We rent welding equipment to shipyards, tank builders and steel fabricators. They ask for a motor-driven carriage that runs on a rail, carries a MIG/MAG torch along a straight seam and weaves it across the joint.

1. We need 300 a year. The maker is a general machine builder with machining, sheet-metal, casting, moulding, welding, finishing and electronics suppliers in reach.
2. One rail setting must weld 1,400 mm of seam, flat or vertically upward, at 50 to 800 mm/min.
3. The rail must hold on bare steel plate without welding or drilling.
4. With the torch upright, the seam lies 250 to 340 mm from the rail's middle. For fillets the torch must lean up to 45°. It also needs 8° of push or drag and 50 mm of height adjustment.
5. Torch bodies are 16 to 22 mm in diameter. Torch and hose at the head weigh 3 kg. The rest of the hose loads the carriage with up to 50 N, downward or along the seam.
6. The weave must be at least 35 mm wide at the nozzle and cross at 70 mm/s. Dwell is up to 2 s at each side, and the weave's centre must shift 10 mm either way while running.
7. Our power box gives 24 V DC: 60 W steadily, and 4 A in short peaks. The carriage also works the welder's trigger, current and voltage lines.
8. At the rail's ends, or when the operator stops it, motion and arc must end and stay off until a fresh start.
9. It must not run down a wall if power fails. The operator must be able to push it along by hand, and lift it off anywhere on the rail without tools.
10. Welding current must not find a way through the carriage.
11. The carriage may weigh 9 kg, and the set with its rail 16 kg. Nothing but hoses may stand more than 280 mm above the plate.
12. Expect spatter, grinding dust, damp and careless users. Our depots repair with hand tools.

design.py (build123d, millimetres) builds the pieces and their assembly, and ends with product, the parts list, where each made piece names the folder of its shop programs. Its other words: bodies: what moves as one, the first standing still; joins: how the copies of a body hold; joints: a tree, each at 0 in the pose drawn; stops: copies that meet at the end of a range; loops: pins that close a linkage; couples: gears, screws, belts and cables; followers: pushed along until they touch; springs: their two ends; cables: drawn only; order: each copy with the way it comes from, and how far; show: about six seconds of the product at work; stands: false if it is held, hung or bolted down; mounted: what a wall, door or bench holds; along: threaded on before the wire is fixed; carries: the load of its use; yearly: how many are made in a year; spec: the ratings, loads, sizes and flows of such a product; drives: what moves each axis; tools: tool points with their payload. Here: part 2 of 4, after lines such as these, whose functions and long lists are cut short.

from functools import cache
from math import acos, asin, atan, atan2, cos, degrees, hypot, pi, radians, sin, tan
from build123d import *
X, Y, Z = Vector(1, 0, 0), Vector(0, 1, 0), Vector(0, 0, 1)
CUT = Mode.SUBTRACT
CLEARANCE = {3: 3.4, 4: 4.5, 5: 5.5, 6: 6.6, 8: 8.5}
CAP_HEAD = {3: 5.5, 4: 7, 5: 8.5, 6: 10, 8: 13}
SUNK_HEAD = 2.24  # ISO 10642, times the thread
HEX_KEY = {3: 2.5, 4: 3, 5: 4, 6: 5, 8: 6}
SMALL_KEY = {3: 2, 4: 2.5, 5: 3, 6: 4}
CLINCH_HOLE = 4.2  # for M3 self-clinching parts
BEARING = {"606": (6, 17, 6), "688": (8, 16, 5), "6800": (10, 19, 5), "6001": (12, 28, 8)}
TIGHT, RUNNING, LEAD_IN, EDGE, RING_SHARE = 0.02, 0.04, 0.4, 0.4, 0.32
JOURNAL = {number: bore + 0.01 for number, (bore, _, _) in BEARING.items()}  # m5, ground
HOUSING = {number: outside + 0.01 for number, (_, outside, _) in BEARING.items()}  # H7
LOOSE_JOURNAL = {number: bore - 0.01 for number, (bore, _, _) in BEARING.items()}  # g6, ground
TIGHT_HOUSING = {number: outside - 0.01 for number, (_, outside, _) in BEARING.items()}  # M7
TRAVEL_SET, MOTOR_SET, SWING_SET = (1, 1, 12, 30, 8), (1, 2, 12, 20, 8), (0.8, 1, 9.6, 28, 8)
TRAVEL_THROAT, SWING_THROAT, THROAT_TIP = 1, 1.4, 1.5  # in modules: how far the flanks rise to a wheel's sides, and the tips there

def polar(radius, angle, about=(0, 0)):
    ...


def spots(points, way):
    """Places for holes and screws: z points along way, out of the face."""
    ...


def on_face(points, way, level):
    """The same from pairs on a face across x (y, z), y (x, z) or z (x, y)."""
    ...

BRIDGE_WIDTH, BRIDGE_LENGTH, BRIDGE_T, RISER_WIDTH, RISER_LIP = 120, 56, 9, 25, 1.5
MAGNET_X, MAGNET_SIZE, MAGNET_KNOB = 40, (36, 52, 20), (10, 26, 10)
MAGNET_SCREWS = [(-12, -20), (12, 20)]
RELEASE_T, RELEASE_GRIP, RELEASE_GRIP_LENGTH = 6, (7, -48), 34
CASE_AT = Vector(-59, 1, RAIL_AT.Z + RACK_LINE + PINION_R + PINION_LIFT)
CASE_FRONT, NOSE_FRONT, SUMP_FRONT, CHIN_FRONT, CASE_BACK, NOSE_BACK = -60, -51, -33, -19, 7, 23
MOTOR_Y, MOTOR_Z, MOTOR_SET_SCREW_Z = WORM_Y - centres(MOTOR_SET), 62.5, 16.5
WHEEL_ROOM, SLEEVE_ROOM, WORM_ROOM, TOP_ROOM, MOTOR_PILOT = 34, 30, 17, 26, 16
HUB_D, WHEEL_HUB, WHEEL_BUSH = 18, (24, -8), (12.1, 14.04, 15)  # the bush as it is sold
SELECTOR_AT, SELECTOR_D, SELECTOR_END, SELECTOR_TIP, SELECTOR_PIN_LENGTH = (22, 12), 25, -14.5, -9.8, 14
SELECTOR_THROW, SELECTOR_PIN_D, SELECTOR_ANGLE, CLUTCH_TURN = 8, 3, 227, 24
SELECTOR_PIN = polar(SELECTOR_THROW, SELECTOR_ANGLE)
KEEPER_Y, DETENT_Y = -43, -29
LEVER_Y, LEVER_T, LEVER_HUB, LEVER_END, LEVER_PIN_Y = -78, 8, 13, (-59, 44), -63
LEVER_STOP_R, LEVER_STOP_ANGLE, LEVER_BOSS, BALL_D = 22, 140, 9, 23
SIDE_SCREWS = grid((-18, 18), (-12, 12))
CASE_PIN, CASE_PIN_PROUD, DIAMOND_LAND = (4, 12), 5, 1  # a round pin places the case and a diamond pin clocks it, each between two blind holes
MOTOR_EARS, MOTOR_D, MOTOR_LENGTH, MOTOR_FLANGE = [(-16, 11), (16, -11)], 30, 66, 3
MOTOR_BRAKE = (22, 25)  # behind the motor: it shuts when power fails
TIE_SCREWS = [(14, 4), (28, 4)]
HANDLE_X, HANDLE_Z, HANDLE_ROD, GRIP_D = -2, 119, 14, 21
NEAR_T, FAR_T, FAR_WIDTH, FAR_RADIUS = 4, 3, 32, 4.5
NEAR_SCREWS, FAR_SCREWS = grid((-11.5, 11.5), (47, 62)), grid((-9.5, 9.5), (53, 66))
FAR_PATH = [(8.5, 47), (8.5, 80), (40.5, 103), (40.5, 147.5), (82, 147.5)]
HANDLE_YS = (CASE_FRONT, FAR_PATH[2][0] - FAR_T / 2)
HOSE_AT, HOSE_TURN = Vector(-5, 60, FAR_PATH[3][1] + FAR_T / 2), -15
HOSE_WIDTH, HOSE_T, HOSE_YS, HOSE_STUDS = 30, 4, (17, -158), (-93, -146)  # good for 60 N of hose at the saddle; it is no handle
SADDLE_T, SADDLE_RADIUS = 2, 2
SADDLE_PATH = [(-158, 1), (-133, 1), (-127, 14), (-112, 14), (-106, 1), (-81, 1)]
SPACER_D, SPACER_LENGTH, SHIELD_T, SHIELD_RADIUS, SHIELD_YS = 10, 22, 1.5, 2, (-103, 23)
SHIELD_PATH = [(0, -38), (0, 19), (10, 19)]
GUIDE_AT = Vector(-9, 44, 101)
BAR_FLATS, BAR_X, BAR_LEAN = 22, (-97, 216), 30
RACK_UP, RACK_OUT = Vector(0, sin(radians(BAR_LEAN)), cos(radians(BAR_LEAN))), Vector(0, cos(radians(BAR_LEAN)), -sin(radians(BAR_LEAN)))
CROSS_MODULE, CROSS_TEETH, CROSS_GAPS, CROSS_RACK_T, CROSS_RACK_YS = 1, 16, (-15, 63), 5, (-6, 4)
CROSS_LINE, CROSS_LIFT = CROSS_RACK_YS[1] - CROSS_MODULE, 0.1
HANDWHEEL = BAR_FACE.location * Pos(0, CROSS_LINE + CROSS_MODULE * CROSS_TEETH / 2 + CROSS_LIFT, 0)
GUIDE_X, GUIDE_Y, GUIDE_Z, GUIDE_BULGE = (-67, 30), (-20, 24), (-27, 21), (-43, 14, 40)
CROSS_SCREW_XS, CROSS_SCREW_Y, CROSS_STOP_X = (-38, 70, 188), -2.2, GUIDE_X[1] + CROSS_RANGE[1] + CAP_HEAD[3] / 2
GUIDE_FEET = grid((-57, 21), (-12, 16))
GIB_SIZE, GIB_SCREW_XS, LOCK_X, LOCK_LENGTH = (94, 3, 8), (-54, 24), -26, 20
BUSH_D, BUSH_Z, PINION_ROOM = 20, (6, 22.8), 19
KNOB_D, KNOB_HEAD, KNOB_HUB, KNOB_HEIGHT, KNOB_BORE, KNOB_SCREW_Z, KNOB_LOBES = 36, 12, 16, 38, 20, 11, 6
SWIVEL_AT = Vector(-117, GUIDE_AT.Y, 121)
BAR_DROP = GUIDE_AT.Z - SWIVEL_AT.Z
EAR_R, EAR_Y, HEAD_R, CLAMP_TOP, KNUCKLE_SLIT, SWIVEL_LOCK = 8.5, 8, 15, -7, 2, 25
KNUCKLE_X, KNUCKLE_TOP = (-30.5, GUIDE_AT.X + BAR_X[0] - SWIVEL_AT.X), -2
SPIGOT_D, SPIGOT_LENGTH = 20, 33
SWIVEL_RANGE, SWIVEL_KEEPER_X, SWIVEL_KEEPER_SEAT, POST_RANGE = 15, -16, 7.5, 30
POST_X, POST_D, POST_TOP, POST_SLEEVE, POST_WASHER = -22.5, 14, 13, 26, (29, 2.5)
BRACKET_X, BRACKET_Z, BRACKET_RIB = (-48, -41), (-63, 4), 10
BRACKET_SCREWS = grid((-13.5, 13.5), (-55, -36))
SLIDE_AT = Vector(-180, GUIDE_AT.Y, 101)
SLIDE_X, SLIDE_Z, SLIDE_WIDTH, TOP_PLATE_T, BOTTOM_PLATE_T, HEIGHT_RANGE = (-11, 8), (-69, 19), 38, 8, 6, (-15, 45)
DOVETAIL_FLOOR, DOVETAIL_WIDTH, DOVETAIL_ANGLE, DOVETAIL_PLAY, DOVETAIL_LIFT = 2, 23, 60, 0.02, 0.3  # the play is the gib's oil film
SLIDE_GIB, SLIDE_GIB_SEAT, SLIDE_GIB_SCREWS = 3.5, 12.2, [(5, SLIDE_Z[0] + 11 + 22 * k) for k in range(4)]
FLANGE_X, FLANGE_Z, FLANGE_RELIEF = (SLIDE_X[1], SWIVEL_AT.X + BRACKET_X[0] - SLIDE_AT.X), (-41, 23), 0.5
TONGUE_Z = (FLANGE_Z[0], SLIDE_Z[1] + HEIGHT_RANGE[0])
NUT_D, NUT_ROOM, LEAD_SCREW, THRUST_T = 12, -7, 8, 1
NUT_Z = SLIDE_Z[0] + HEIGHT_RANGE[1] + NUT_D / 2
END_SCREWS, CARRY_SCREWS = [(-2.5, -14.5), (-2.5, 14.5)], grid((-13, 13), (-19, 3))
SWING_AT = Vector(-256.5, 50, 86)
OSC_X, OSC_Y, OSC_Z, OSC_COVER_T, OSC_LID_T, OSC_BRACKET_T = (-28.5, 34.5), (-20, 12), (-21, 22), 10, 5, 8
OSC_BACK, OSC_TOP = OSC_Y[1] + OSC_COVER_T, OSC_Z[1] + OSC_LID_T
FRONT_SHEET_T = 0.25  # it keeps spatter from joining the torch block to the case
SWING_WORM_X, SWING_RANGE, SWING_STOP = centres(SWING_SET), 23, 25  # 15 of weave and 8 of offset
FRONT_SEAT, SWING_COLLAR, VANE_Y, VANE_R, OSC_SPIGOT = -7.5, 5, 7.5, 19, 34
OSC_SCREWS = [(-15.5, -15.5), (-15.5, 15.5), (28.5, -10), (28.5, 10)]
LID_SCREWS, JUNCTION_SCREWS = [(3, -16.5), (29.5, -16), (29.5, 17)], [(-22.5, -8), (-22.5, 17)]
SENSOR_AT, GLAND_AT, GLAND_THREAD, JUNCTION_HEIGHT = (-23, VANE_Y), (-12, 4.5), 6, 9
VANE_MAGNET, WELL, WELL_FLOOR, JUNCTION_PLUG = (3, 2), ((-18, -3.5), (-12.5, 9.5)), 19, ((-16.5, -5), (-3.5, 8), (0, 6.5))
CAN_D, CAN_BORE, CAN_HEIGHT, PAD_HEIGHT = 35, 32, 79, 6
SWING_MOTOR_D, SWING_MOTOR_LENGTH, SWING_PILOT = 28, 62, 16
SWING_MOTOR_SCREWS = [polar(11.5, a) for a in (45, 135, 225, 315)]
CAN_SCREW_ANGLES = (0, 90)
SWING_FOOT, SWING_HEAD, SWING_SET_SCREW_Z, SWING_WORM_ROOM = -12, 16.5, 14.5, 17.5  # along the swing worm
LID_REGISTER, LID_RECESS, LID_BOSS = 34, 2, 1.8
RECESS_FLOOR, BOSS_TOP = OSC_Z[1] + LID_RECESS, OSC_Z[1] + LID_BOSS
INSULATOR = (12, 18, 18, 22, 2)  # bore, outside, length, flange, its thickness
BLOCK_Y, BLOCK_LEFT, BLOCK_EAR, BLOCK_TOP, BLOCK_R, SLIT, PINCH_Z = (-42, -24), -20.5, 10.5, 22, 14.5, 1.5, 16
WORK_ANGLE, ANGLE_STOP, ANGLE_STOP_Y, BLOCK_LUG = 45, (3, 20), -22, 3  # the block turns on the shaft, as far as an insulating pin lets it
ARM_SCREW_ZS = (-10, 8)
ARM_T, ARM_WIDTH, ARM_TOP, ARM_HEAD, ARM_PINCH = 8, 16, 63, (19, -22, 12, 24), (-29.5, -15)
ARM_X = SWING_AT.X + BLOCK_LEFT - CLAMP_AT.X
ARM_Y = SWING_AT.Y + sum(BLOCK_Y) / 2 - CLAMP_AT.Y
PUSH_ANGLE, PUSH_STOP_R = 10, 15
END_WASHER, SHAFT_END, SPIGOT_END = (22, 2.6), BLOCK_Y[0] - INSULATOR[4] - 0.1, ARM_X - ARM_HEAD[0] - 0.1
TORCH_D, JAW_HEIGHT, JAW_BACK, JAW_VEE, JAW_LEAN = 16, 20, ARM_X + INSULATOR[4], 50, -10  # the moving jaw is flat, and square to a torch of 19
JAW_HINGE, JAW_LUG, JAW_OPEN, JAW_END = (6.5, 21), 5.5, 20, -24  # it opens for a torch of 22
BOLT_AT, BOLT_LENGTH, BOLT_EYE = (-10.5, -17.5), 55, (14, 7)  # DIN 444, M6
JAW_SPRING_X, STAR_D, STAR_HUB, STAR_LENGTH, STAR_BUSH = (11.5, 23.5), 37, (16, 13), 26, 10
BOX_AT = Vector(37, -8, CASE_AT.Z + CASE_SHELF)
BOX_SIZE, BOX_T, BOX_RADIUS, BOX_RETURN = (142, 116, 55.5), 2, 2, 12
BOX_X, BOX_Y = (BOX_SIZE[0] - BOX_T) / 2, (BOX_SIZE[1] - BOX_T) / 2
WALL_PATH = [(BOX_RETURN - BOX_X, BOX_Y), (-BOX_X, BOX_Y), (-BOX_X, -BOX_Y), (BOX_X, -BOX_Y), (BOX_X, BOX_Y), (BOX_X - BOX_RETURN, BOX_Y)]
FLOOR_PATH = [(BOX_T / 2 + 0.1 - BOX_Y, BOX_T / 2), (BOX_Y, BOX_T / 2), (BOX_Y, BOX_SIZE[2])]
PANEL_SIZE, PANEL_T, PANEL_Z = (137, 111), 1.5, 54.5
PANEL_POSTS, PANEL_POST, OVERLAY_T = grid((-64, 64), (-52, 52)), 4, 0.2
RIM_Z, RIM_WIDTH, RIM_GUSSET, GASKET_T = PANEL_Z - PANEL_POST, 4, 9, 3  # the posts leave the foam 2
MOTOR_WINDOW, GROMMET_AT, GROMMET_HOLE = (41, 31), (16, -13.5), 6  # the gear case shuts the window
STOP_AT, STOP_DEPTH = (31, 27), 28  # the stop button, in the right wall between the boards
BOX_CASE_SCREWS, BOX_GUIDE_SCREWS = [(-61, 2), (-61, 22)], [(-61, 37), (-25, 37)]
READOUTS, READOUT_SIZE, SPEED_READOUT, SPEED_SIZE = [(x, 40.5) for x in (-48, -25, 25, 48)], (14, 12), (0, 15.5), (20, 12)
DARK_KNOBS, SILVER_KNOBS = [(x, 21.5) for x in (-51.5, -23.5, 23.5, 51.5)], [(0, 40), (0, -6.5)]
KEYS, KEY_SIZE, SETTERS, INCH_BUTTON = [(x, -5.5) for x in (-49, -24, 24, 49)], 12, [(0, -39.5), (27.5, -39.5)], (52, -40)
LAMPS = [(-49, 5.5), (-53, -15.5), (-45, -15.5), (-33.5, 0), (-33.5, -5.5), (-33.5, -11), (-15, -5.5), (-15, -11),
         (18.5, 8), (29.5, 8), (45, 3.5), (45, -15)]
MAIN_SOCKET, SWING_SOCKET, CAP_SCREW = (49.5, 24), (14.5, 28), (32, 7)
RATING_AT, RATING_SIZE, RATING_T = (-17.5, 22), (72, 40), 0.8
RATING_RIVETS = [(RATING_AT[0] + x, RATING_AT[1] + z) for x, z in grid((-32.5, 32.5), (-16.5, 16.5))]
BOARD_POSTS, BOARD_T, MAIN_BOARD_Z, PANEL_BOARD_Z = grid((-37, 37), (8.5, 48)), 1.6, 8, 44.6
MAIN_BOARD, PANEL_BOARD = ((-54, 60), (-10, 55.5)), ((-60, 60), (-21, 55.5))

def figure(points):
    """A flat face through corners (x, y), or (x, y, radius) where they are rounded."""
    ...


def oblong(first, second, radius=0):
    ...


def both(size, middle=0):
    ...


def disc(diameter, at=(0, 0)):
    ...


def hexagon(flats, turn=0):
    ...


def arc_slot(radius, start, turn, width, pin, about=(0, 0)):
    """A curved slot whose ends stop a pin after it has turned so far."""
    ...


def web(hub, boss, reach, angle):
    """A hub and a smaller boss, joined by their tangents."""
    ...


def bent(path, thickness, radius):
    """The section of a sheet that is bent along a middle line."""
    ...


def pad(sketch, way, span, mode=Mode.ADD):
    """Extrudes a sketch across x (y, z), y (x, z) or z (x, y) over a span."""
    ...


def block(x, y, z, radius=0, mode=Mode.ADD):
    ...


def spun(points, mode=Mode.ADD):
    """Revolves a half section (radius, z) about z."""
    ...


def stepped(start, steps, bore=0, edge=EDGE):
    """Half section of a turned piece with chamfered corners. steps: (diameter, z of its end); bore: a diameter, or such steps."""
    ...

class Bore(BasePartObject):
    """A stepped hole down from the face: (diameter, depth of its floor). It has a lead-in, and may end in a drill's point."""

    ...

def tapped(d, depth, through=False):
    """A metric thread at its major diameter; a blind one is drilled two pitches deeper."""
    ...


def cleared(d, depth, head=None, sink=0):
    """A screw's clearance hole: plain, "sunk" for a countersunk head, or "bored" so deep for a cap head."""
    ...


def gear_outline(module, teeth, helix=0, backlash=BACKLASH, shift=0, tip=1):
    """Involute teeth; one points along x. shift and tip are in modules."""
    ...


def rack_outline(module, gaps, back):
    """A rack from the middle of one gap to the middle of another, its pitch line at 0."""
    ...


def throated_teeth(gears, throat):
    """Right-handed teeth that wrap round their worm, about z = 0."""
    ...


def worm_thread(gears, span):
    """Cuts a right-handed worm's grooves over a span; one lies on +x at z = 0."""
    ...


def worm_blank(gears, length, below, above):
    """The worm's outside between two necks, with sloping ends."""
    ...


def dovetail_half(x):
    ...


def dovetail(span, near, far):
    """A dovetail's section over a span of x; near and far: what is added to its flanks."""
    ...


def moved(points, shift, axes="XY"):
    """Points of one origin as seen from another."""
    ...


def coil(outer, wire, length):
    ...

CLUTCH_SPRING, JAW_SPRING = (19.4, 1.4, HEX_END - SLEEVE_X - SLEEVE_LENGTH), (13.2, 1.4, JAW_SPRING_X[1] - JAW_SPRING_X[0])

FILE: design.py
def make_selector():
    """A drum with a crank pin; z runs along its axis to the lever, x to the right."""
    face, keeper = -NOSE_FRONT, -KEEPER_Y
    with BuildPart() as part:
        spun(stepped(-SELECTOR_END, [(SELECTOR_D - RUNNING, keeper - 2.6), (SELECTOR_D - 6, keeper + 2.6), (SELECTOR_D - RUNNING, face), (8, -LEVER_Y)]))
        with Locations(*on_face([SELECTOR_PIN], -Z, -SELECTOR_END)):
            Bore((SELECTOR_PIN_D - TIGHT, SELECTOR_PIN_LENGTH + SELECTOR_END - SELECTOR_TIP), point=True)  # the pin is pressed home
        with Locations(*spots([(0, 4, -LEVER_PIN_Y)], Y)):
            Bore((3 - TIGHT, 8), lead=0)
        with Locations(*spots([(SELECTOR_D / 2, 0, -DETENT_Y)], X)):  # the detent's dimple, for the shut lever only
            Bore((3.2, 0.5), lead=0, point=True)
    return part.part


def make_clutch_lever():
    """Origin: on the selector's axis, where it crosses over the pinion shaft."""
    (x, z), face, stop = LEVER_END, NOSE_FRONT - 0.5, polar(LEVER_STOP_R, LEVER_STOP_ANGLE)
    with BuildPart() as part:
        pad(figure([(11.5, -1, 7), (x + 15, z + 6.5, 8), (x, z + 6.5, 1), (x, z - 6.5, 1), (x + 9, z - 6.5, 4), (0, -12, 7)]), Y, (LEVER_Y, LEVER_Y + LEVER_T))
        pad(web(LEVER_HUB, LEVER_BOSS, LEVER_STOP_R, LEVER_STOP_ANGLE), Y, (LEVER_Y + LEVER_T, face))  # it carries the stop pin
        with Locations(*on_face([(0, 0)], Y, face)):
            Bore((8.02, NOSE_FRONT - LEVER_Y))
        with Locations(*on_face([stop], Y, face)):
            Bore((5 - TIGHT, 13), point=True)
        with Locations(*spots([(0, LEVER_PIN_Y, -LEVER_HUB / 2)], -Z)):
            Bore((3 - TIGHT, LEVER_HUB + 3), lead=0)
        with Locations(*on_face([(LEVER_Y + LEVER_T / 2, z)], -X, x)):
            tapped(5, 9)
    return part.part


# ================================================================ shield, handle, hose bracket
def make_shield():
    """Origin: the middle of the sheet, on the pinion shaft's line."""
    with BuildPart() as part:
        pad(bent(SHIELD_PATH, SHIELD_T, SHIELD_RADIUS), Y, SHIELD_YS)
        pad(oblong(SHIELD_YS, (SHIELD_PATH[0][1], 60), 14), X, (-20, 20), Mode.INTERSECT)
        with Locations(*on_face(SIDE_SCREWS, X, SHIELD_T / 2)):
            cleared(4, SHIELD_T)
    return part.part


def make_shield_spacer():
    with BuildPart() as part:
        spun(stepped(0, [(SPACER_D, SPACER_LENGTH)], CLEARANCE[4], edge=0))
    return part.part


def make_near_upright():
    half = [(19, 39, 3), (19, 70, 10), (11, 88, 20), (11, HANDLE_Z + 11, 10.9)]
    with BuildPart() as part:
        pad(figure(half + [(-x, z, r) for x, z, r in half[::-1]]), Y, (-NEAR_T, 0))
        with Locations(*on_face(NEAR_SCREWS, Y, 0)):
            cleared(4, NEAR_T)
        with Locations(*on_face([(0, HANDLE_Z)], Y, 0)):
            cleared(8, NEAR_T)
    return part.part


def make_far_upright():
    with BuildPart() as part:
        pad(bent(FAR_PATH, FAR_T, FAR_RADIUS), X, both(FAR_WIDTH))
        with Locations(*on_face(FAR_SCREWS, -Y, CASE_BACK)):
            cleared(4, FAR_T)
        with Locations(*on_face([(0, HANDLE_Z)], -Y, HANDLE_YS[1])):
            cleared(8, FAR_T)
        with Locations(HOSE_AT - X * HANDLE_X):
            cleared(6, FAR_T)
    return part.part


def make_handle_rod():
    length = HANDLE_YS[1] - HANDLE_YS[0]
    with BuildPart() as part:
        spun(stepped(-NEAR_T - 8, [(8, -2.5), (6.2, 0), (HANDLE_ROD, length), (6.2, length + 2.5), (8, length + FAR_T + 8)], edge=0.8))
    return part.part


def make_hose_bracket():
    with BuildPart() as part:
        block(both(HOSE_WIDTH), HOSE_YS, (0, HOSE_T), 2)
        with Locations((0, 0, HOSE_T)):
            cleared(6, HOSE_T)
        with Locations(*((0, y, HOSE_T) for y in HOSE_STUDS)):
            Bore((5, HOSE_T), lead=0)
    return part.part


def make_hose_saddle():
    with BuildPart() as part:
        pad(bent(SADDLE_PATH, SADDLE_T, SADDLE_RADIUS), X, both(HOSE_WIDTH + 2))
        with Locations(*((0, y, SADDLE_T) for y in HOSE_STUDS)):
            Bore((6, SADDLE_T), lead=0)
    return part.part


# ================================================================ cross slide
def guide_section():
    """The way for the bar, its rack and the gib, as (y, z)."""
    r = (BAR_FLATS / 2 + 0.05) / cos(pi / 6)
    flat = BAR_FLATS / 2 + 0.05
    slot = [RACK_UP * up + RACK_OUT * out for up, out in ((flat, CROSS_RACK_YS[1] + 0.3), (flat + CROSS_RACK_T + 0.3, CROSS_RACK_YS[1] + 0.3),
                                                          (flat + CROSS_RACK_T + 0.3, -r / 2))]
    gib = [(flat + y, z * (GIB_SIZE[2] / 2 + 0.1)) for y, z in ((0, -1), (GIB_SIZE[1] + 0.3, -1), (GIB_SIZE[1] + 0.3, 1), (0, 1))]
    return [polar(r, a) for a in (90, 150, 210, 270, 330)] + gib + [polar(r, 30)] + [(p.Y, p.Z) for p in slot]


def make_bar_guide():
    (left, right), (near, far), (a, b, back) = GUIDE_X, GUIDE_Y, GUIDE_BULGE
    with BuildPart() as part:
        pad(figure([(left, near), (right, near, 2), (right, far, 2), (b, far, 6), (b, back, 6), (a, back, 6), (a, far, 6), (left, far, 2)]), Z, GUIDE_Z)
        pad(figure(guide_section()), X, GUIDE_X, CUT)
        with Locations(HANDWHEEL * Pos(0, 0, 30)):
            Bore((BUSH_D, 30 - BUSH_Z[0]), (PINION_ROOM, 30.2), lead=0)
        with Locations(*on_face(GUIDE_FEET, -Z, GUIDE_Z[0])):
            tapped(6, 10)
        with Locations(*on_face(moved(BOX_GUIDE_SCREWS, BOX_AT - GUIDE_AT), Z, GUIDE_Z[1])):
            tapped(4, 9)
        with Locations(*on_face(moved(TIE_SCREWS, CASE_AT - GUIDE_AT, "XZ"), Y, back)):
            cleared(5, back - near, "bored", 18)
        with Locations(*on_face([(x, 0) for x in GIB_SCREW_XS], Y, far)):
            tapped(4, far - BAR_FLATS / 2, through=True)
        with Locations(*on_face([(LOCK_X, 0)], Y, back)):
            Bore((14, 9), (6, back - BAR_FLATS / 2), lead=0)
    return part.part


def make_gib():
    length, thick, high = GIB_SIZE
    with BuildPart() as part:
        block(both(length, sum(GUIDE_X) / 2), (0, thick), both(high))
        with Locations(*on_face([(x, 0) for x in GIB_SCREW_XS], Y, thick)):
            Bore((CLEARANCE[4], 1), lead=0)
    return part.part


def make_cross_bar():
    """It lies along z; the flat that carries the rack looks along y."""
    keeper = Vector(polar(1, 180 + BAR_LEAN))
    with BuildPart() as part:
        pad(hexagon(BAR_FLATS), Z, BAR_X)
        spun(stepped(BAR_X[0] - SPIGOT_LENGTH, [(SPIGOT_D - RUNNING, BAR_X[0] + 2)], edge=0.8))
        with Locations(*on_face([(CROSS_SCREW_Y, z) for z in (*CROSS_SCREW_XS, CROSS_STOP_X)], Y, BAR_FLATS / 2)):
            tapped(3, 7)
        with Locations(*spots([keeper * SPIGOT_D / 2 + Z * (BAR_X[0] - KNUCKLE_X[1] + SWIVEL_KEEPER_X)], keeper)):
            Bore((5.1, SPIGOT_D / 2 - SWIVEL_KEEPER_SEAT), lead=0, point=True)  # for the keeper's shoulder
            tapped(4, 10.5)
    return part.part


def make_cross_rack():
    with BuildPart() as part:
        pad(Pos(0, CROSS_LINE) * rack_outline(CROSS_MODULE, CROSS_GAPS, CROSS_RACK_YS[0] - CROSS_LINE), Z, (0, CROSS_RACK_T))
        with Locations(*((x, CROSS_SCREW_Y, CROSS_RACK_T) for x in CROSS_SCREW_XS)):
            cleared(3, CROSS_RACK_T, "sunk")
        with Locations((CROSS_STOP_X, CROSS_SCREW_Y, CROSS_RACK_T)):
            cleared(3, CROSS_RACK_T)
    return part.part


def make_cross_pinion():
    with BuildPart() as part:
        spun(stepped(0.4, [(8 - RUNNING, BUSH_Z[1] + KNOB_BORE - 1)]))
        pad(gear_outline(CROSS_MODULE, CROSS_TEETH), Z, (0.4, BUSH_Z[0] - 0.1))
    return part.part


def make_pinion_bush():
    with BuildPart() as part:
        spun(stepped(BUSH_Z[0], [(BUSH_D + 2 * TIGHT, BUSH_Z[1] - 4), (KNOB_HUB, BUSH_Z[1])], 8))
    return part.part


def make_lobed_knob():
    neck, r = KNOB_HEIGHT - KNOB_HEAD, KNOB_D / 2
    with BuildPart() as part:
        spun([(0, 0), (KNOB_HUB / 2 - 0.5, 0), (KNOB_HUB / 2, 0.5), (KNOB_HUB / 2, neck, 2), (r - 1, neck + 1), (r, neck + 2),
              (r, KNOB_HEIGHT - 3.5), (r - 1.2, KNOB_HEIGHT - 2), (r - 8, KNOB_HEIGHT - 0.5), (4, KNOB_HEIGHT), (0, KNOB_HEIGHT)])
        with BuildSketch(Plane.XY.offset(neck - 1)):
            with PolarLocations(r + 5.5, KNOB_LOBES):
                Circle(7)
        extrude(amount=KNOB_HEAD + 1, mode=CUT)
        with Locations(*spots([(0, 0, 0)], -Z)):
            Bore((8, KNOB_BORE), point=True)
        with Locations(*spots([(KNOB_HUB / 2, 0, KNOB_SCREW_Z)], X)):
            tapped(4, KNOB_HUB / 2, through=True)
    return part.part


# ================================================================ swivel
def head_section(top, corner):
    bottom = BAR_DROP - HEAD_R
    return figure([(-HEAD_R, top, corner), (-HEAD_R, bottom, HEAD_R), (HEAD_R, bottom, HEAD_R), (HEAD_R, top, corner)])


def make_knuckle():
    """A split clamp on the bar's spigot, and an upright post. The slide bracket's rib swings round its nose, and stops on the flanks."""
    (nose, mouth), back, lean = KNUCKLE_X, -EAR_R - KNUCKLE_SLIT, radians(POST_RANGE - 0.6)
    r, swivel = POST_X - nose, radians(SWIVEL_RANGE)
    heel = POST_X + (HEAD_R * sin(lean) - r) / cos(lean)
    slot = (BAR_DROP - HEAD_R * sin(swivel + asin(2.5 / HEAD_R)), BAR_DROP + HEAD_R * tan(swivel) + 2.5 / cos(swivel))
    with BuildPart() as part:
        pad(head_section(KNUCKLE_TOP, 0), X, (nose, back))
        pad(head_section(CLAMP_TOP, 2), X, (back, mouth))
        pad(figure([(POST_X - r / cos(lean), 0, r), (heel, -HEAD_R), (mouth, -HEAD_R), (mouth, HEAD_R), (heel, HEAD_R)]), Z, (BAR_DROP - HEAD_R, 0), Mode.INTERSECT)
        pad(figure([(-EAR_R, CLAMP_TOP), (EAR_R, CLAMP_TOP), (EAR_R, EAR_R, EAR_R), (-EAR_R, EAR_R, EAR_R)]), Y, both(2 * EAR_Y))
        pad(disc(POST_D - RUNNING, (POST_X, 0)), Z, (KNUCKLE_TOP, POST_TOP - 0.5))
        with Locations(*on_face([(0, BAR_DROP)], X, mouth)):
            Bore((SPIGOT_D, SPIGOT_LENGTH + 0.5))
        block((back, -EAR_R), both(2 * HEAD_R), (BAR_DROP, EAR_R), mode=CUT)
        block((back, mouth), both(KNUCKLE_SLIT), (BAR_DROP, EAR_R), mode=CUT)
        pad(oblong(both(5.6, SWIVEL_KEEPER_X), slot, 2.8), Y, (-HEAD_R, 0), CUT)
        with Locations((POST_X, 0, POST_TOP - 0.5)):
            tapped(6, 15)
        with Locations(*on_face([(0, 0)], Y, EAR_Y)):
            Bore((CLEARANCE[6], EAR_Y), (6, 2 * EAR_Y), lead=0)
    return part.part


def make_slide_bracket():
    (left, right), (bottom, top), r = BRACKET_X, BRACKET_Z, POST_SLEEVE / 2
    with BuildPart() as part:
        block(BRACKET_X, both(SLIDE_WIDTH), BRACKET_Z)
        pad(figure([(right, -r), (POST_X + r, -r, r), (POST_X + r, r, r), (right, r)]), Z, (KNUCKLE_TOP, top))
        pad(disc(POST_SLEEVE, (POST_X, 0)), Z, (top, POST_TOP))
        pad(figure([(right, bottom + 2), (KNUCKLE_X[0] - 0.1, BAR_DROP - HEAD_R), (KNUCKLE_X[0] - 0.1, KNUCKLE_TOP), (right, KNUCKLE_TOP)]),
            Y, both(BRACKET_RIB))
        half = [(BRACKET_RIB / 2, KNUCKLE_TOP - 8), (BRACKET_RIB / 2, KNUCKLE_TOP, 5.3), (r, KNUCKLE_TOP), (r, top)]
        pad(figure(half + [(-y, *rest) for y, *rest in half[::-1]]), X, (right, KNUCKLE_X[0] - 0.1))  # the rib blends into the sleeve
        with Locations(*on_face([(POST_X, 0)], -Z, KNUCKLE_TOP)):
            Bore((POST_D, POST_TOP - KNUCKLE_TOP))
        with Locations(*on_face(BRACKET_SCREWS, X, right)):
            cleared(5, right - left)
    return part.part


def make_post_washer():
    with BuildPart() as part:
        spun(stepped(0, [POST_WASHER], CLEARANCE[6], edge=0))
    return part.part


# ================================================================ height slide
def make_slider():
    """The flange bears on the body's lands, and the dovetail holds it there."""
    tip = DOVETAIL_FLOOR + DOVETAIL_LIFT
    with BuildPart() as part:
        block(FLANGE_X, both(SLIDE_WIDTH), FLANGE_Z)
        block((FLANGE_X[0], FLANGE_X[0] + FLANGE_RELIEF), both(SLIDE_WIDTH), (TONGUE_Z[1], FLANGE_Z[1]), mode=CUT)
        pad(dovetail((tip, FLANGE_X[0]), -DOVETAIL_PLAY, -DOVETAIL_PLAY), Z, TONGUE_Z)
        block(both(LEAD_SCREW + 1), both(LEAD_SCREW + 1), TONGUE_Z, mode=CUT)
        with Locations(*on_face([(0, NUT_Z)], X, FLANGE_X[1])):
            Bore((NUT_D, FLANGE_X[1] - tip))
        with Locations(*on_face(moved(BRACKET_SCREWS, SWIVEL_AT - SLIDE_AT, "YZ"), X, FLANGE_X[1])):
            tapped(5, FLANGE_X[1] - FLANGE_X[0], through=True)
    return part.part


def slide_gib_section():
    span = (DOVETAIL_FLOOR + 0.1, SLIDE_X[1] - 0.2)
    return [(x, dovetail_half(x)) for x in span] + [(x, dovetail_half(x) + SLIDE_GIB - 0.1) for x in span[::-1]]


def make_slide_gib():
    with BuildPart() as part:
        pad(figure(slide_gib_section()), Z, (SLIDE_Z[0] + 0.5, SLIDE_Z[1] - 0.5))
        with Locations(*on_face(SLIDE_GIB_SCREWS, Y, SLIDE_GIB_SEAT + SLIDE_GIB)):
            Bore((3.2, SLIDE_GIB), lead=0)
    return part.part


def make_slide_nut():
    with BuildPart() as part:
        spun(stepped(NUT_ROOM + 0.5, [(NUT_D - RUNNING, FLANGE_X[1] - 0.5)]))
        with Locations(*spots([(NUT_D / 2, 0, 0)], X)):
            tapped(LEAD_SCREW, NUT_D, through=True)
    return part.part


def make_slide_body():
    with BuildPart() as part:
        block(SLIDE_X, both(SLIDE_WIDTH), SLIDE_Z)
        pad(dovetail((DOVETAIL_FLOOR, SLIDE_X[1]), 0, SLIDE_GIB), Z, SLIDE_Z, CUT)
        block((NUT_ROOM, DOVETAIL_FLOOR), both(NUT_D + 1), SLIDE_Z, mode=CUT)
        with Locations(*on_face(SLIDE_GIB_SCREWS, Y, SLIDE_WIDTH / 2)):
            tapped(3, SLIDE_WIDTH / 2 - SLIDE_GIB_SEAT, through=True)
        with Locations(*on_face(END_SCREWS, Z, SLIDE_Z[1]), *on_face(END_SCREWS, -Z, SLIDE_Z[0])):
            tapped(3, 11)
        with Locations(*on_face(CARRY_SCREWS, -X, SLIDE_X[0])):
            tapped(4, 9.5)
    return part.part


def end_plate(way, thick):
    """Origin: the face that lies on the slide body."""
    block(SLIDE_X, both(SLIDE_WIDTH), (0, way * thick))
    with Locations(*on_face(END_SCREWS, Z * way, way * thick)):
        cleared(3, thick, "sunk")


def make_top_plate():
    with BuildPart() as part:
        end_plate(1, TOP_PLATE_T)
        with Locations(*spots([(0, 0, 0)], -Z)):
            Bore((13, 2.06 + THRUST_T), (8, TOP_PLATE_T))
    return part.part


def make_bottom_plate():
    with BuildPart() as part:
        end_plate(-1, BOTTOM_PLATE_T)
        block((DOVETAIL_FLOOR - 0.7, SLIDE_X[1] + 4), both(DOVETAIL_WIDTH + 3), (-BOTTOM_PLATE_T, 0), 2.75, CUT)  # the slider's dovetail passes, and its nut does not
    return part.part


def make_lead_screw():
    bottom, top = SLIDE_Z
    with BuildPart() as part:
        spun(stepped(bottom + 0.5, [(LEAD_SCREW, top - 2.5), (6.2, top), (12, top + 2),
                                  (8 - RUNNING, top + TOP_PLATE_T + THRUST_T + KNOB_BORE - 1)]))
    return part.part


# ================================================================ oscillator
def make_oscillator_bracket():
    right, back, near = SLIDE_AT.X + SLIDE_X[0] - SWING_AT.X, OSC_BACK + OSC_BRACKET_T, SLIDE_AT.Y - SLIDE_WIDTH / 2 - SWING_AT.Y
    left = right - OSC_BRACKET_T
    with BuildPart() as part:
        pad(figure([(left, near, 1), (right, near), (right, back, 3), (OSC_X[0] + 6, back, 2), (OSC_X[0] + 6, OSC_BACK), (left, OSC_BACK, 5.5)]),
            Z, (OSC_Z[0], OSC_TOP))
        block((OSC_X[1] + 1, right), (near, back), (OSC_Z[0], OSC_Z[0] + 10), mode=CUT)
        with Locations(*on_face(moved(CARRY_SCREWS, SLIDE_AT - SWING_AT, "YZ"), -X, left)):
            cleared(4, OSC_BRACKET_T)
        with Locations(*on_face(OSC_SCREWS, Y, back)):
            cleared(4, OSC_BRACKET_T, "sunk")
    return part.part


def make_oscillator_case():
    front, back = OSC_Y
    half = lambda r: r * tan(radians(SWING_STOP)) + 2 / cos(radians(SWING_STOP))
    with BuildPart() as part:
        pad(figure([(OSC_X[0], front, 3), (OSC_X[1], front, 3), (OSC_X[1], back), (OSC_X[0], back)]), Z, OSC_Z)
        pad(disc(LID_REGISTER - TIGHT, (SWING_WORM_X, 0)) & oblong(OSC_X, OSC_Y), Z, (OSC_Z[1], BOSS_TOP))
        with Locations(*on_face([(0, 0)], Y, back)):
            Bore((OSC_SPIGOT, 2.5), (30, back - FRONT_SEAT), (HOUSING["6001"], back - FRONT_SEAT + 8), (22, back - front))
        reach = VANE_R + 3  # the vane's room; its sides are the hard stops
        pad(figure([(-8, -half(8)), (-8, half(8)), (-reach, half(reach), 2.75), (-reach, -half(reach), 2.75)]), Y, (VANE_Y - 2.5, back), CUT)
        with Locations((SWING_WORM_X, 0, BOSS_TOP)):
            Bore((HOUSING["6800"], BOSS_TOP - SWING_HEAD + 0.5), (SWING_WORM_ROOM, BOSS_TOP - SWING_FOOT), (TIGHT_HOUSING["606"], BOSS_TOP - SWING_FOOT + 6),
                 (13.5, BOSS_TOP - SWING_FOOT + 6.7))
        block(*WELL, (WELL_FLOOR, OSC_Z[1]), 2.75, CUT)  # room for the plug
        with Locations((*SENSOR_AT, OSC_Z[1])):
            Bore((CLEARANCE[6], OSC_Z[1] + 3), lead=0, point=True)
        with Locations(*on_face(OSC_SCREWS, Y, back)):
            tapped(4, 9)
        with Locations(*on_face([p for p in LID_SCREWS + JUNCTION_SCREWS if p[1] < back], Z, OSC_Z[1])):
            tapped(3, 7)
    return part.part


def make_front_sheet():
    """It is stuck on the oscillator case, round the shaft seal."""
    span = (OSC_Y[0] - FRONT_SHEET_T, OSC_Y[0])
    with BuildPart() as part:
        pad(oblong((OSC_X[0] + 3.5, OSC_X[1] - 3.5), (OSC_Z[0] + 0.5, OSC_Z[1] - 0.5)), Y, span)
        pad(disc(23), Y, span, CUT)
    return part.part


def make_oscillator_cover():
    face = OSC_Y[1]
    with BuildPart() as part:
        block(OSC_X, (face, OSC_BACK), OSC_Z)
        pad(disc(OSC_SPIGOT - RUNNING), Y, (face - 2, face))
        with Locations(*on_face([(0, 0)], -Y, face - 2)):
            Bore((HOUSING["6001"], 10), (22, 10.5))
        with Locations(*on_face(OSC_SCREWS, -Y, face)):
            cleared(4, OSC_COVER_T)
        with Locations(*on_face([p for p in LID_SCREWS + JUNCTION_SCREWS if p[1] > face], Z, OSC_Z[1])):
            tapped(3, 7)
    return part.part

def make_oscillator_lid():
    top = OSC_TOP + PAD_HEIGHT
    with BuildPart() as part:
        pad(figure([(OSC_X[0], OSC_Y[0], 3), (OSC_X[1], OSC_Y[0], 3), (OSC_X[1], OSC_BACK), (OSC_X[0], OSC_BACK)]), Z, (OSC_Z[1], OSC_TOP))
        pad(disc(CAN_BORE - 0.1, (SWING_WORM_X, 0)), Z, (OSC_TOP, top))
        block((-6, SWING_WORM_X - 11), both(5.5), (OSC_TOP, top), 2.75, CUT)  # way for the motor's leads
        block(*WELL, (OSC_Z[1], OSC_TOP), 2.75, CUT)
        with Locations((SWING_WORM_X, 0, top)):
            Bore((SWING_PILOT, top - OSC_Z[1]))
        with Locations(*on_face([(SWING_WORM_X, 0)], -Z, OSC_Z[1])):
            Bore((LID_REGISTER, LID_RECESS), lead=0.3)
        with Locations(*on_face(moved(SWING_MOTOR_SCREWS, X * SWING_WORM_X), -Z, RECESS_FLOOR)):
            cleared(3, top - RECESS_FLOOR, "sunk")
        with Locations(*on_face(LID_SCREWS + JUNCTION_SCREWS, Z, OSC_TOP)):
            cleared(3, OSC_LID_T)
        with Locations((*SENSOR_AT, OSC_TOP)):
            tapped(6, OSC_LID_T, through=True)
        with Locations(*(Pos(SWING_WORM_X, 0, OSC_TOP) * place for place in can_screws(CAN_BORE / 2))):
            tapped(3, 9, through=True)
    return part.part


def can_screws(radius):
    return [Rot(0, 0, a) * spots([(radius, 0, PAD_HEIGHT / 2)], X)[0] for a in CAN_SCREW_ANGLES]


def make_motor_can():
    with BuildPart() as part:
        spun([(CAN_BORE / 2 + 0.3, 0), (CAN_D / 2 + 0.5, 0), (CAN_D / 2 + 0.5, 8), (CAN_D / 2, 8.5), (CAN_D / 2, CAN_HEIGHT - 1), (CAN_D / 2 - 1, CAN_HEIGHT),
              (0, CAN_HEIGHT), (0, CAN_HEIGHT - 3), (CAN_BORE / 2, CAN_HEIGHT - 3), (CAN_BORE / 2, 0.3)])
        with Locations(*can_screws(CAN_D / 2 + 1)):
            cleared(3, 5)
        with Locations(*spots([(-CAN_D / 2 - 1, 0, 3.5)], -X)):
            Bore((4.5, 5), lead=0)
    return part.part


def make_junction_cover():
    """Origin: its underside."""
    (left, right), (near, _) = WELL
    with BuildPart() as part:
        block((OSC_X[0], -0.5), (-15, OSC_BACK), (0, JUNCTION_HEIGHT), 4)
        pad(disc(CAN_D + 1.6, (SWING_WORM_X, 0)), Z, (0, JUNCTION_HEIGHT), CUT)
        pad(figure([(OSC_X[0] + 1.5, -3.5, 3.25), (left - 0.5, -3.5), (left - 0.5, near - 0.5, 3.25), (right - 0.5, near - 0.5, 3.25), (right - 0.5, -3.5), (8, -3.5),
                    (8, 3.5), (right - 0.5, 3.5), (right - 0.5, 12.5, 3.25), (OSC_X[0] + 1.5, 12.5, 3.25)]), Z, (0, JUNCTION_HEIGHT - 3), CUT)
        with Locations(*on_face(JUNCTION_SCREWS, Z, JUNCTION_HEIGHT)):
            cleared(3, JUNCTION_HEIGHT)
        with Locations((*GLAND_AT, JUNCTION_HEIGHT)):
            tapped(10, 3, through=True)
    return part.part


def make_swing_worm():
    foot, head = LOOSE_JOURNAL["606"] / 2, JOURNAL["6800"] / 2
    with BuildPart() as part:
        spun([(0, SWING_FOOT - 6), (foot - EDGE, SWING_FOOT - 6), (foot, SWING_FOOT - 6 + EDGE), (foot, SWING_FOOT), (3.75, SWING_FOOT),
              *worm_blank(SWING_SET, 16, 7.5, 7.5), (3.75, SWING_HEAD - 4.5), (6.25, SWING_HEAD - 4.5), (6.25, SWING_HEAD), (head, SWING_HEAD),
              (head, OSC_Z[1] - EDGE), (head - EDGE, OSC_Z[1]), (0, OSC_Z[1])])
        worm_thread(SWING_SET, both(16))
        with Locations((0, 0, OSC_Z[1])):
            Bore((6.02, OSC_Z[1] - SWING_SET_SCREW_Z + 1.8), point=True)
        with Locations(*spots([(6.25, 0, SWING_SET_SCREW_Z)], X)):
            tapped(3, 6.25, through=True)
    return part.part


def make_swing_shaft():
    with BuildPart() as part:
        spun(stepped(SHAFT_END, [(JOURNAL["6001"], SWING_COLLAR), (16, OSC_Y[1]), (JOURNAL["6001"], OSC_Y[1] + 8)]))
        with Locations(*spots([(0, 0, SHAFT_END)], -Z)):
            tapped(4, 10)
        pad(oblong(both(4), (-6, 4), 2), Y, (3.5, 7), CUT)  # keyway for a 4 x 4 key, DIN 6885
        with Locations(*spots([(8, 0, VANE_Y)], X)):
            Bore((4 - TIGHT, 16), lead=0)
        with Locations(*spots([(0, 7, ANGLE_STOP_Y)], Y)):
            Bore((ANGLE_STOP[0] + 0.1, 14), lead=0)
    return part.part


# ================================================================ torch clamp
def make_insulator():
    """Origin: under its flange. It is slit, so that the pinch reaches the shaft."""
    bore, outside, length, flange, thick = INSULATOR
    with BuildPart() as part:
        spun(stepped(-length, [(outside, 0), (flange, thick)], bore))
        block((0, flange), both(SLIT), (-length, thick), mode=CUT)
    return part.part


def make_end_washer():
    """Origin: the face that lies on the shaft or the spigot."""
    with BuildPart() as part:
        spun(stepped(0, [END_WASHER], edge=0))
        with Locations((0, 0, END_WASHER[1])):
            cleared(4, END_WASHER[1], "sunk")
    return part.part


def make_swing_block():
    y, pin, lugs = sum(BLOCK_Y) / 2, ANGLE_STOP[0] / 2, (BLOCK_Y[1], BLOCK_Y[1] + BLOCK_LUG)
    with BuildPart() as part:
        with BuildSketch(Plane.XZ.offset(-BLOCK_Y[1])) as outline:
            add(oblong((BLOCK_LEFT, 0), (-BLOCK_R, 1)))
            add(oblong((BLOCK_LEFT, BLOCK_EAR), (0, BLOCK_TOP)))
            Circle(BLOCK_R)
            fillet([v for v in outline.vertices() if abs(v.X - BLOCK_EAR) < 1e-6 and v.Y < BLOCK_R], 5.3)
        extrude(amount=BLOCK_Y[1] - BLOCK_Y[0])
        pad(disc(2 * BLOCK_R) & oblong(both(2 * BLOCK_R), (-BLOCK_R, -2)), Y, lugs)
        pad(figure([(-pin, 0), (-pin, -20), polar(pin, WORK_ANGLE, polar(20, WORK_ANGLE - 90)), polar(pin, WORK_ANGLE)]), Y, lugs, CUT)
        with Locations(*on_face([(0, 0)], -Y, BLOCK_Y[0])):
            Bore((INSULATOR[1], lugs[1] - BLOCK_Y[0]))
        block(both(SLIT), BLOCK_Y, (0, BLOCK_TOP), mode=CUT)
        with Locations(*on_face([(y, PINCH_Z)], X, BLOCK_EAR)):
            Bore((CLEARANCE[5], BLOCK_EAR), (5, BLOCK_EAR - BLOCK_LEFT), lead=0)
        with Locations(*on_face([(y, z) for z in ARM_SCREW_ZS], -X, BLOCK_LEFT)):
            tapped(5, 9.5)
    return part.part


def make_swing_arm():
    (near, far), (thick, front, back, high) = both(ARM_WIDTH, ARM_Y), ARM_HEAD
    with BuildPart() as part:
        pad(figure([(front, -high / 2, 2), (far, -high / 2, 4), (far, ARM_TOP, 7.9), (near, ARM_TOP, 7.9), (near, 7, 5.5), (back + 8, 7, 5.5),
                    (back, high / 2, 2), (front, high / 2, 2)]), X, (ARM_X - thick, ARM_X))
        block((ARM_X - thick, ARM_X - ARM_T), (back, far), (-high, ARM_TOP), mode=CUT)
        pad(oblong(both(CLEARANCE[5], ARM_Y), (-7.5, ARM_TOP - 5), CLEARANCE[5] / 2), X, (ARM_X - ARM_T, ARM_X), CUT)
        pad(arc_slot(PUSH_STOP_R, -PUSH_ANGLE, 2 * PUSH_ANGLE, 4.4, 4), X, (ARM_X - 4, ARM_X), CUT)
        with Locations(*on_face([(0, 0)], X, ARM_X)):
            Bore((INSULATOR[1], thick))
        block((ARM_X - thick, ARM_X), (front, 0), both(SLIT), mode=CUT)
        with Locations((*ARM_PINCH, high / 2)):
            Bore((CLEARANCE[6], high / 2), (6, high), lead=0)
    return part.part


def vee():
    """Corners of the fixed jaw's notch, from the hinge toward the bolt."""
    apex, slope = TORCH_D / 2 / sin(radians(JAW_VEE)), tan(radians(JAW_VEE))
    return [(-3.5, (apex - 3.5) * slope, 1), (-apex, 0, 3.25), (-3.5, (3.5 - apex) * slope, 1)]


def make_fixed_jaw():
    (x, y), r, half = JAW_HINGE, JAW_LUG, JAW_HEIGHT / 2
    with BuildPart() as part:
        pad(figure([(JAW_BACK, JAW_END, 2), (JAW_BACK, y + r, 2), (x + r, y + r, r), (x + r, y - r, r), (-3.5, y - r, 3.25), *vee(), (-3.5, JAW_END, 2)]),
            Z, (-half, half))
        pad(figure([(-3.5, y - r - 4), (x + r + 1, y - r - 4), (x + r + 1, y + r + 1), (-3.5, y + r + 1)]), Z, (0, half), CUT)  # half lap of the hinge
        pad(disc(INSULATOR[0]), X, (SPIGOT_END, JAW_BACK))
        with Locations(*on_face([(0, 0)], -X, SPIGOT_END)):
            tapped(4, 10)
        block((JAW_BACK, 0), (JAW_END - 1, BOLT_AT[1] + BOLT_EYE[0] / 2 + 0.3), both(BOLT_EYE[1] + 0.4), mode=CUT)
        with Locations(*on_face([JAW_HINGE], Z, 0)):
            Bore((5.02, half))
        with Locations((*BOLT_AT, half)):
            Bore((6 - TIGHT, JAW_HEIGHT))
        with Locations(*on_face([(PUSH_STOP_R, 0)], -X, JAW_BACK)):
            Bore((4.1, 8), point=True)  # the insulating pin is glued in
    return part.part


def make_moving_jaw():
    (x, y), r, half, seat = JAW_HINGE, JAW_LUG, JAW_HEIGHT / 2, JAW_SPRING_X[0]
    flat = [(*polar(along, JAW_LEAN + 90, polar(TORCH_D / 2, JAW_LEAN)), 3.25) for along in (9, -7)]
    with BuildPart() as part:
        pad(figure([(x + r, y + r, r), (x - r, y + r, r), (x - r, y - 4, 3), (3.5, y - 8, 2), *flat, (3.5, -11.5, 1), (3.5, JAW_END, 2), (seat, JAW_END, 1), (seat, -9.5, 3.25),
                    (18, -3, 6), (18, 6, 10), (x + r, y - 4, 10)]), Z, (-half, half))
        block((-1, 20), (y - r - 2.5, y + r + 1), (-half, 0), mode=CUT)  # half lap of the hinge
        block((0, 20), (JAW_END - 1, BOLT_AT[1] + 3.1), both(CLEARANCE[6]), mode=CUT)
        with Locations((*JAW_HINGE, half)):
            tapped(4, half, through=True)
    return part.part


def make_jaw_spring():
    return coil(*JAW_SPRING)


# ================================================================ control box
def make_box_wall():
    motor = CASE_AT - BOX_AT + Vector(0, MOTOR_Y, MOTOR_Z)
    with BuildPart() as part:
        pad(bent(WALL_PATH, BOX_T, BOX_RADIUS), Z, (0, BOX_SIZE[2]))
        pad(oblong(both(MOTOR_WINDOW[0], motor.Y), both(MOTOR_WINDOW[1], motor.Z), 4), X, both(BOX_T, -BOX_X), CUT)
        for d, points in ((20.4, [MAIN_SOCKET]), (CLINCH_HOLE, [CAP_SCREW]), (2.1, RATING_RIVETS)):
            with Locations(*on_face(points, -Y, -BOX_SIZE[1] / 2)):
                Bore((d, BOX_T), lead=0)
        with Locations(*on_face([STOP_AT], X, BOX_SIZE[0] / 2)):
            Bore((16.4, BOX_T), lead=0)
    return part.part


def make_box_floor():
    inside, between = BOX_X - BOX_T / 2 - 0.1, BOX_X - BOX_RETURN - 0.1
    with BuildPart() as part:
        pad(bent(FLOOR_PATH, BOX_T, BOX_RADIUS), X, both(2 * between))
        edge = BOX_Y - BOX_T / 2 - 0.1
        for side in (-1, 1):
            pad(figure([(side * (between - 1), -edge), (side * inside, -edge, BOX_RADIUS), (side * inside, edge, BOX_RADIUS), (side * (between + 1.5), edge),
                        (side * (between + 1.5), edge - 3.5), (side * (between - 1), edge - 3.5)]), Z, (0, BOX_T))
        for d, points in ((CLEARANCE[4], BOX_CASE_SCREWS + BOX_GUIDE_SCREWS), (GROMMET_HOLE, [GROMMET_AT]), (CLINCH_HOLE, BOARD_POSTS)):
            with Locations(*on_face(points, Z, BOX_T)):
                Bore((d, BOX_T), lead=0)
        with Locations(*on_face([SWING_SOCKET], Y, BOX_SIZE[1] / 2)):
            Bore((16.4, BOX_T), lead=0)
    return part.part


def rim(size, radius, thick):
    """A frame under the panel's edge, with a gusset for each post."""
    x, y = (half - BOX_T / 2 - 0.1 - RIM_WIDTH for half in (BOX_X, BOX_Y))
    side = [(x - RIM_GUSSET, -y), (x, RIM_GUSSET - y), (x, y - RIM_GUSSET), (x - RIM_GUSSET, y)]
    block(both(size[0]), both(size[1]), (0, thick), radius)
    pad(figure(side + [(-a, -b) for a, b in side]), Z, (0, thick), CUT)
    with Locations(*on_face(PANEL_POSTS, Z, thick)):
        Bore((CLINCH_HOLE, thick), lead=0)


def make_box_rim():
    with BuildPart() as part:
        rim([side - 2 * BOX_T - 0.2 for side in BOX_SIZE[:2]], BOX_RADIUS, BOX_T)
    return part.part


def make_gasket():
    with BuildPart() as part:
        rim(PANEL_SIZE, 3, GASKET_T)
    return part.part


def make_panel():
    with BuildPart() as part:
        with BuildSketch():
            RectangleRounded(*PANEL_SIZE, 3)
            for size, points in ((READOUT_SIZE, READOUTS), (SPEED_SIZE, [SPEED_READOUT]), ((KEY_SIZE, KEY_SIZE), KEYS)):
                with Locations(*points):
                    RectangleRounded(size[0] + 0.6, size[1] + 0.6, 1.3, mode=CUT)
            for d, points in ((7.4, DARK_KNOBS + SILVER_KNOBS + SETTERS + [INCH_BUTTON]), (CLEARANCE[3], PANEL_POSTS), (2.5, LAMPS)):
                with Locations(*points):
                    Circle(d / 2, mode=CUT)
        extrude(amount=PANEL_T)
    return part.part


def make_overlay():
    """A clear self-adhesive film: it seals the readouts, lamps and keys, and the keys are pressed through it."""
    with BuildPart() as part:
        with BuildSketch():
            RectangleRounded(*PANEL_SIZE, 3)
            for d, points in ((7.1, DARK_KNOBS + SILVER_KNOBS + SETTERS + [INCH_BUTTON]), (CLEARANCE[3], PANEL_POSTS)):
                with Locations(*points):
                    Circle(d / 2, mode=CUT)
        extrude(amount=OVERLAY_T)
    return part.part


def make_rating_plate():
    with BuildPart() as part:
        with BuildSketch():
            RectangleRounded(*RATING_SIZE, 2)
            with Locations(*((x - RATING_AT[0], z - RATING_AT[1]) for x, z in RATING_RIVETS)):
                Circle(1.05, mode=CUT)
        extrude(amount=RATING_T)
    return part.part


def board(outline):
    block(*outline, (0, BOARD_T), 2)
    with Locations(*on_face(BOARD_POSTS, Z, BOARD_T)):
        Bore((3.2, BOARD_T), lead=0)


def make_main_board():
    with BuildPart() as part:
        board(MAIN_BOARD)
    return part.part


def make_panel_board():
    with BuildPart() as part:
        board(PANEL_BOARD)
        with BuildSketch():  # for the lugs of the EC11 encoders
            with Locations(*DARK_KNOBS, *SILVER_KNOBS), GridLocations(11.2, 0, 2, 1):
                SlotOverall(2.8, 1.5, rotation=90)
        extrude(amount=BOARD_T, mode=CUT)
    return part.part


# ================================================================ bought parts
def turned(points):
    with BuildPart() as part:
        spun(points)
    return part.part


def shank(d, length):
    tip = min(0.12 * d, 0.6)
    return [(0, -length), (d / 2 - tip, -length), (d / 2, tip - length)]


def headed(points, key, top, depth):
    with BuildPart() as part:
        spun(points)
        pad(hexagon(key), Z, (top - depth, top), CUT)
    return part.part


@cache
def cap_screw(d, length):
    r = CAP_HEAD[d] / 2
    return headed([*shank(d, length), (d / 2, 0), (r, 0), (r, 0.9 * d), (r - 0.1 * d, d), (0, d)], HEX_KEY[d], d, 0.55 * d)


@cache
def button_screw(d, length):
    return headed([*shank(d, length), (d / 2, 0), (0.95 * d, 0), (0.95 * d, 0.08 * d), (0.75 * d, 0.35 * d), (0.42 * d, 0.55 * d), (0, 0.55 * d)],
                  SMALL_KEY[d], 0.55 * d, 0.33 * d)


@cache
def sunk_screw(d, length):
    r = SUNK_HEAD * d / 2
    return headed([*shank(d, length), (d / 2, d / 2 - r), (r, 0), (0, 0)], SMALL_KEY[d], 0, 0.44 * d)


@cache
def pan_screw(length):
    with BuildPart() as part:
        spun([*shank(3, length), (1.5, 0), (2.8, 0), (2.8, 1.1), (2.3, 1.9), (1.6, 2.4), (0, 2.4)])
        with BuildSketch(Plane.XY.offset(1)):
            Rectangle(3, 0.7)
            Rectangle(0.7, 3)
        extrude(amount=2, mode=CUT)
    return part.part


@cache
def set_screw(d, length):
    return headed([*shank(d, length), (d / 2, 0), (0, 0)], d / 2, 0, 0.39 * length)


@cache
def shoulder_screw(d, length, thread, depth):
    r, high = {5: (4, 3.5), 6: (5, 4.5), 8: (6.5, 5.5)}[d]
    return headed([*shank(thread, length + depth), (thread / 2, -length), (d / 2 - 0.02, -length), (d / 2 - 0.02, 0), (r, 0), (r, high - 0.5),
                   (r - 0.5, high), (0, high)], d / 2, high, high / 2)


@cache
def dowel(d, length):
    return turned(stepped(0, [(d, length)], edge=d / 10))


def diamond_pin(d, length, head):
    """Its head, g6, is relieved to two lands on +y and -y; above the neck is the shank that is pressed in."""
    half, neck = [(DIAMOND_LAND / 2, d / 2), (-DIAMOND_LAND / 2, d / 2), (-0.4 * d, 0)], head - 0.5
    with BuildPart() as part:
        spun(stepped(0, [(d - 0.01, neck), (0.8 * d, head), (d, length)]))
        pad(disc(2 * d) - figure(half + [(-x, -y) for x, y in half]), Z, (0, neck), CUT)
    return part.part


@cache
def plain(d, length):
    return turned(stepped(0, [(d, length)], edge=0))


@cache
def ring(bore, outside, thick):
    return turned(stepped(0, [(outside, thick)], bore, edge=0))


@cache
def nut(d, flats, high):
    with BuildPart() as part:
        pad(hexagon(flats), Z, (0, high))
        spun([(d / 2, 0), (flats / 2, 0), (flats * 0.6, flats * 0.07), (flats * 0.6, high - flats * 0.07), (flats / 2, high), (d / 2, high)], Mode.INTERSECT)
    return part.part


def lock_nut():
    with BuildPart() as part:
        add(nut(6, 10, 5.2))
        spun([(3, 5.2), (4.7, 5.2), (4.7, 6.3), (4, 7), (3, 7)])
    return part.part


@cache
def dome_nut():
    with BuildPart() as part:
        add(nut(8, 13, 6.4))
        spun([(4, 6.4), (6.15, 6.4), (6.15, 16, 6), (0, 16), (0, 9.6), (4, 9.6)])
    return part.part


@cache
def wing_nut():
    with BuildPart() as part:
        for side in (-1, 1):
            pad(figure([(side * 3, 2.3), (side * 5, 2.3), (side * 13.3, 10.5, 2), (side * 8.5, 14, 2), (side * 3, 6.5)]), Y, both(2))
        spun([(2.5, 0), (5, 0), (4, 6.5), (2.5, 6.5)])
    return part.part


@cache
def inner_ring(number):
    d, outside, width = BEARING[number]
    return turned(stepped(0, [(d + RING_SHARE * (outside - d), width)], d, edge=0.15))


@cache
def outer_ring(number):
    """With its shields, which lie a little below its faces."""
    d, outside, width = BEARING[number]
    land, race = outside - RING_SHARE * (outside - d), d + RING_SHARE * (outside - d) + RUNNING
    return turned(stepped(0, [(outside, width)], [(land, 0.2), (race, width - 0.2), (land, width)], edge=0.3))


@cache
def key(size, length):
    with BuildPart() as part:
        pad(oblong(both(size), (0, length), size / 2), Y, (0, size))
    return part.part


def travel_wheel():
    with BuildPart() as part:
        throated_teeth(TRAVEL_SET, TRAVEL_THROAT)
        spun(stepped(WHEEL_HUB[1], [(WHEEL_HUB[0], 0)]))
        with Locations((0, 0, TRAVEL_SET[4] / 2)):
            Bore((HUB_D, TRAVEL_SET[4] / 2 - WHEEL_HUB[1]))
    return part.part


def swing_wheel():
    with BuildPart() as part:
        throated_teeth(SWING_SET, SWING_THROAT)
        spun(stepped(FRONT_SEAT, [(17, FRONT_SEAT + 1), (19.5, SWING_COLLAR)], edge=0))
        with Locations((0, 0, SWING_COLLAR)):
            Bore((12.03, SWING_COLLAR - FRONT_SEAT))
        block(both(4), (0, 7.8), (-10, 10), mode=CUT)
    return part.part


@cache
def magnet_block():
    wide, long, high = MAGNET_SIZE
    with BuildPart() as part:
        block(both(wide), both(long), (-high, 0), 2)
        block(both(wide - 9), both(long), (-high, 1.5 - high), mode=CUT)
        Bore((8, 3), (14, 9), lead=0)
        with Locations(*MAGNET_SCREWS):
            Bore((4, 10), lead=0)
    return part.part


@cache
def magnet_knob():
    wide, long, high = MAGNET_KNOB
    with BuildPart() as part:
        spun(stepped(-9, [(14, -3), (8, BRIDGE_T + 1)], edge=0))
        block(both(wide), both(long), (BRIDGE_T + 0.5, BRIDGE_T + 0.5 + high), wide / 2)
        chamfer(part.edges().group_by(Axis.Z)[-1], 1.5)
    return part.part


def release_grip():
    length = RELEASE_GRIP_LENGTH
    with BuildPart() as part:
        spun([(0, 0), (6, 0), (7.5, 4, 3), (5.8, 8.5, 3), (7.5, 13, 3), (5.8, 17.5, 3), (7.5, 22, 3), (7.5, length, 7), (0, length)])
        block(both(7.8), both(RELEASE_T - 0.15), (0, length - 5), mode=CUT)
    return part.part


def travel_motor():
    with BuildPart() as part:
        spun(stepped(-3, [(MOTOR_PILOT - RUNNING, 0), (MOTOR_D, MOTOR_LENGTH), (MOTOR_BRAKE[0], MOTOR_LENGTH + MOTOR_BRAKE[1])]))
        for y, z in MOTOR_EARS:
            with BuildSketch():
                SlotCenterPoint((0, 0), (y, z), 8)
            extrude(amount=MOTOR_FLANGE)
        pad(disc(5), Z, (-3, 6), CUT)
        with Locations(*on_face(MOTOR_EARS, Z, MOTOR_FLANGE)):
            cleared(3, MOTOR_FLANGE)
    return part.part


def swing_motor():
    with BuildPart() as part:
        spun(stepped(-2, [(SWING_PILOT - 0.01, 0), (SWING_MOTOR_D, SWING_MOTOR_LENGTH)]))
        pad(disc(6), Z, (-2, 6), CUT)
        for at in SWING_MOTOR_SCREWS:
            pad(disc(3, at), Z, (0, 7), CUT)
    return part.part


def motor_shaft(d, length, flat):
    """With a flat for the set screw, on +x from its tip."""
    with BuildPart() as part:
        add(dowel(d, length))
        block((d / 2 - 0.5, d), both(d), (0, flat), mode=CUT)
    return part.part


def ball_knob():
    with BuildPart() as part:
        spun([*shank(5, 8), (2.5, 0), (4.5, 0), (4.5, 2), (5.5, 3), (5.5, 8), (0, 8)])
        with Locations((0, 0, 18)):
            Sphere(BALL_D / 2)
    return part.part


@cache
def toggle_screw(length):
    """An M6 clamp screw with a swing handle."""
    with BuildPart() as part:
        spun([*shank(6, length), (3, 0), (6.5, 0), (6.5, 3), (4.5, 4), (4.5, 13), (5.5, 14), (5.5, 22, 3), (0, 22)])
        pad(disc(3.5, (0, 17.5)), Y, both(14))
        pad(disc(5, (0, 17.5)), X, (0, 33))
        with Locations((35, 0, 17.5)):
            Sphere(5.5)
    return part.part
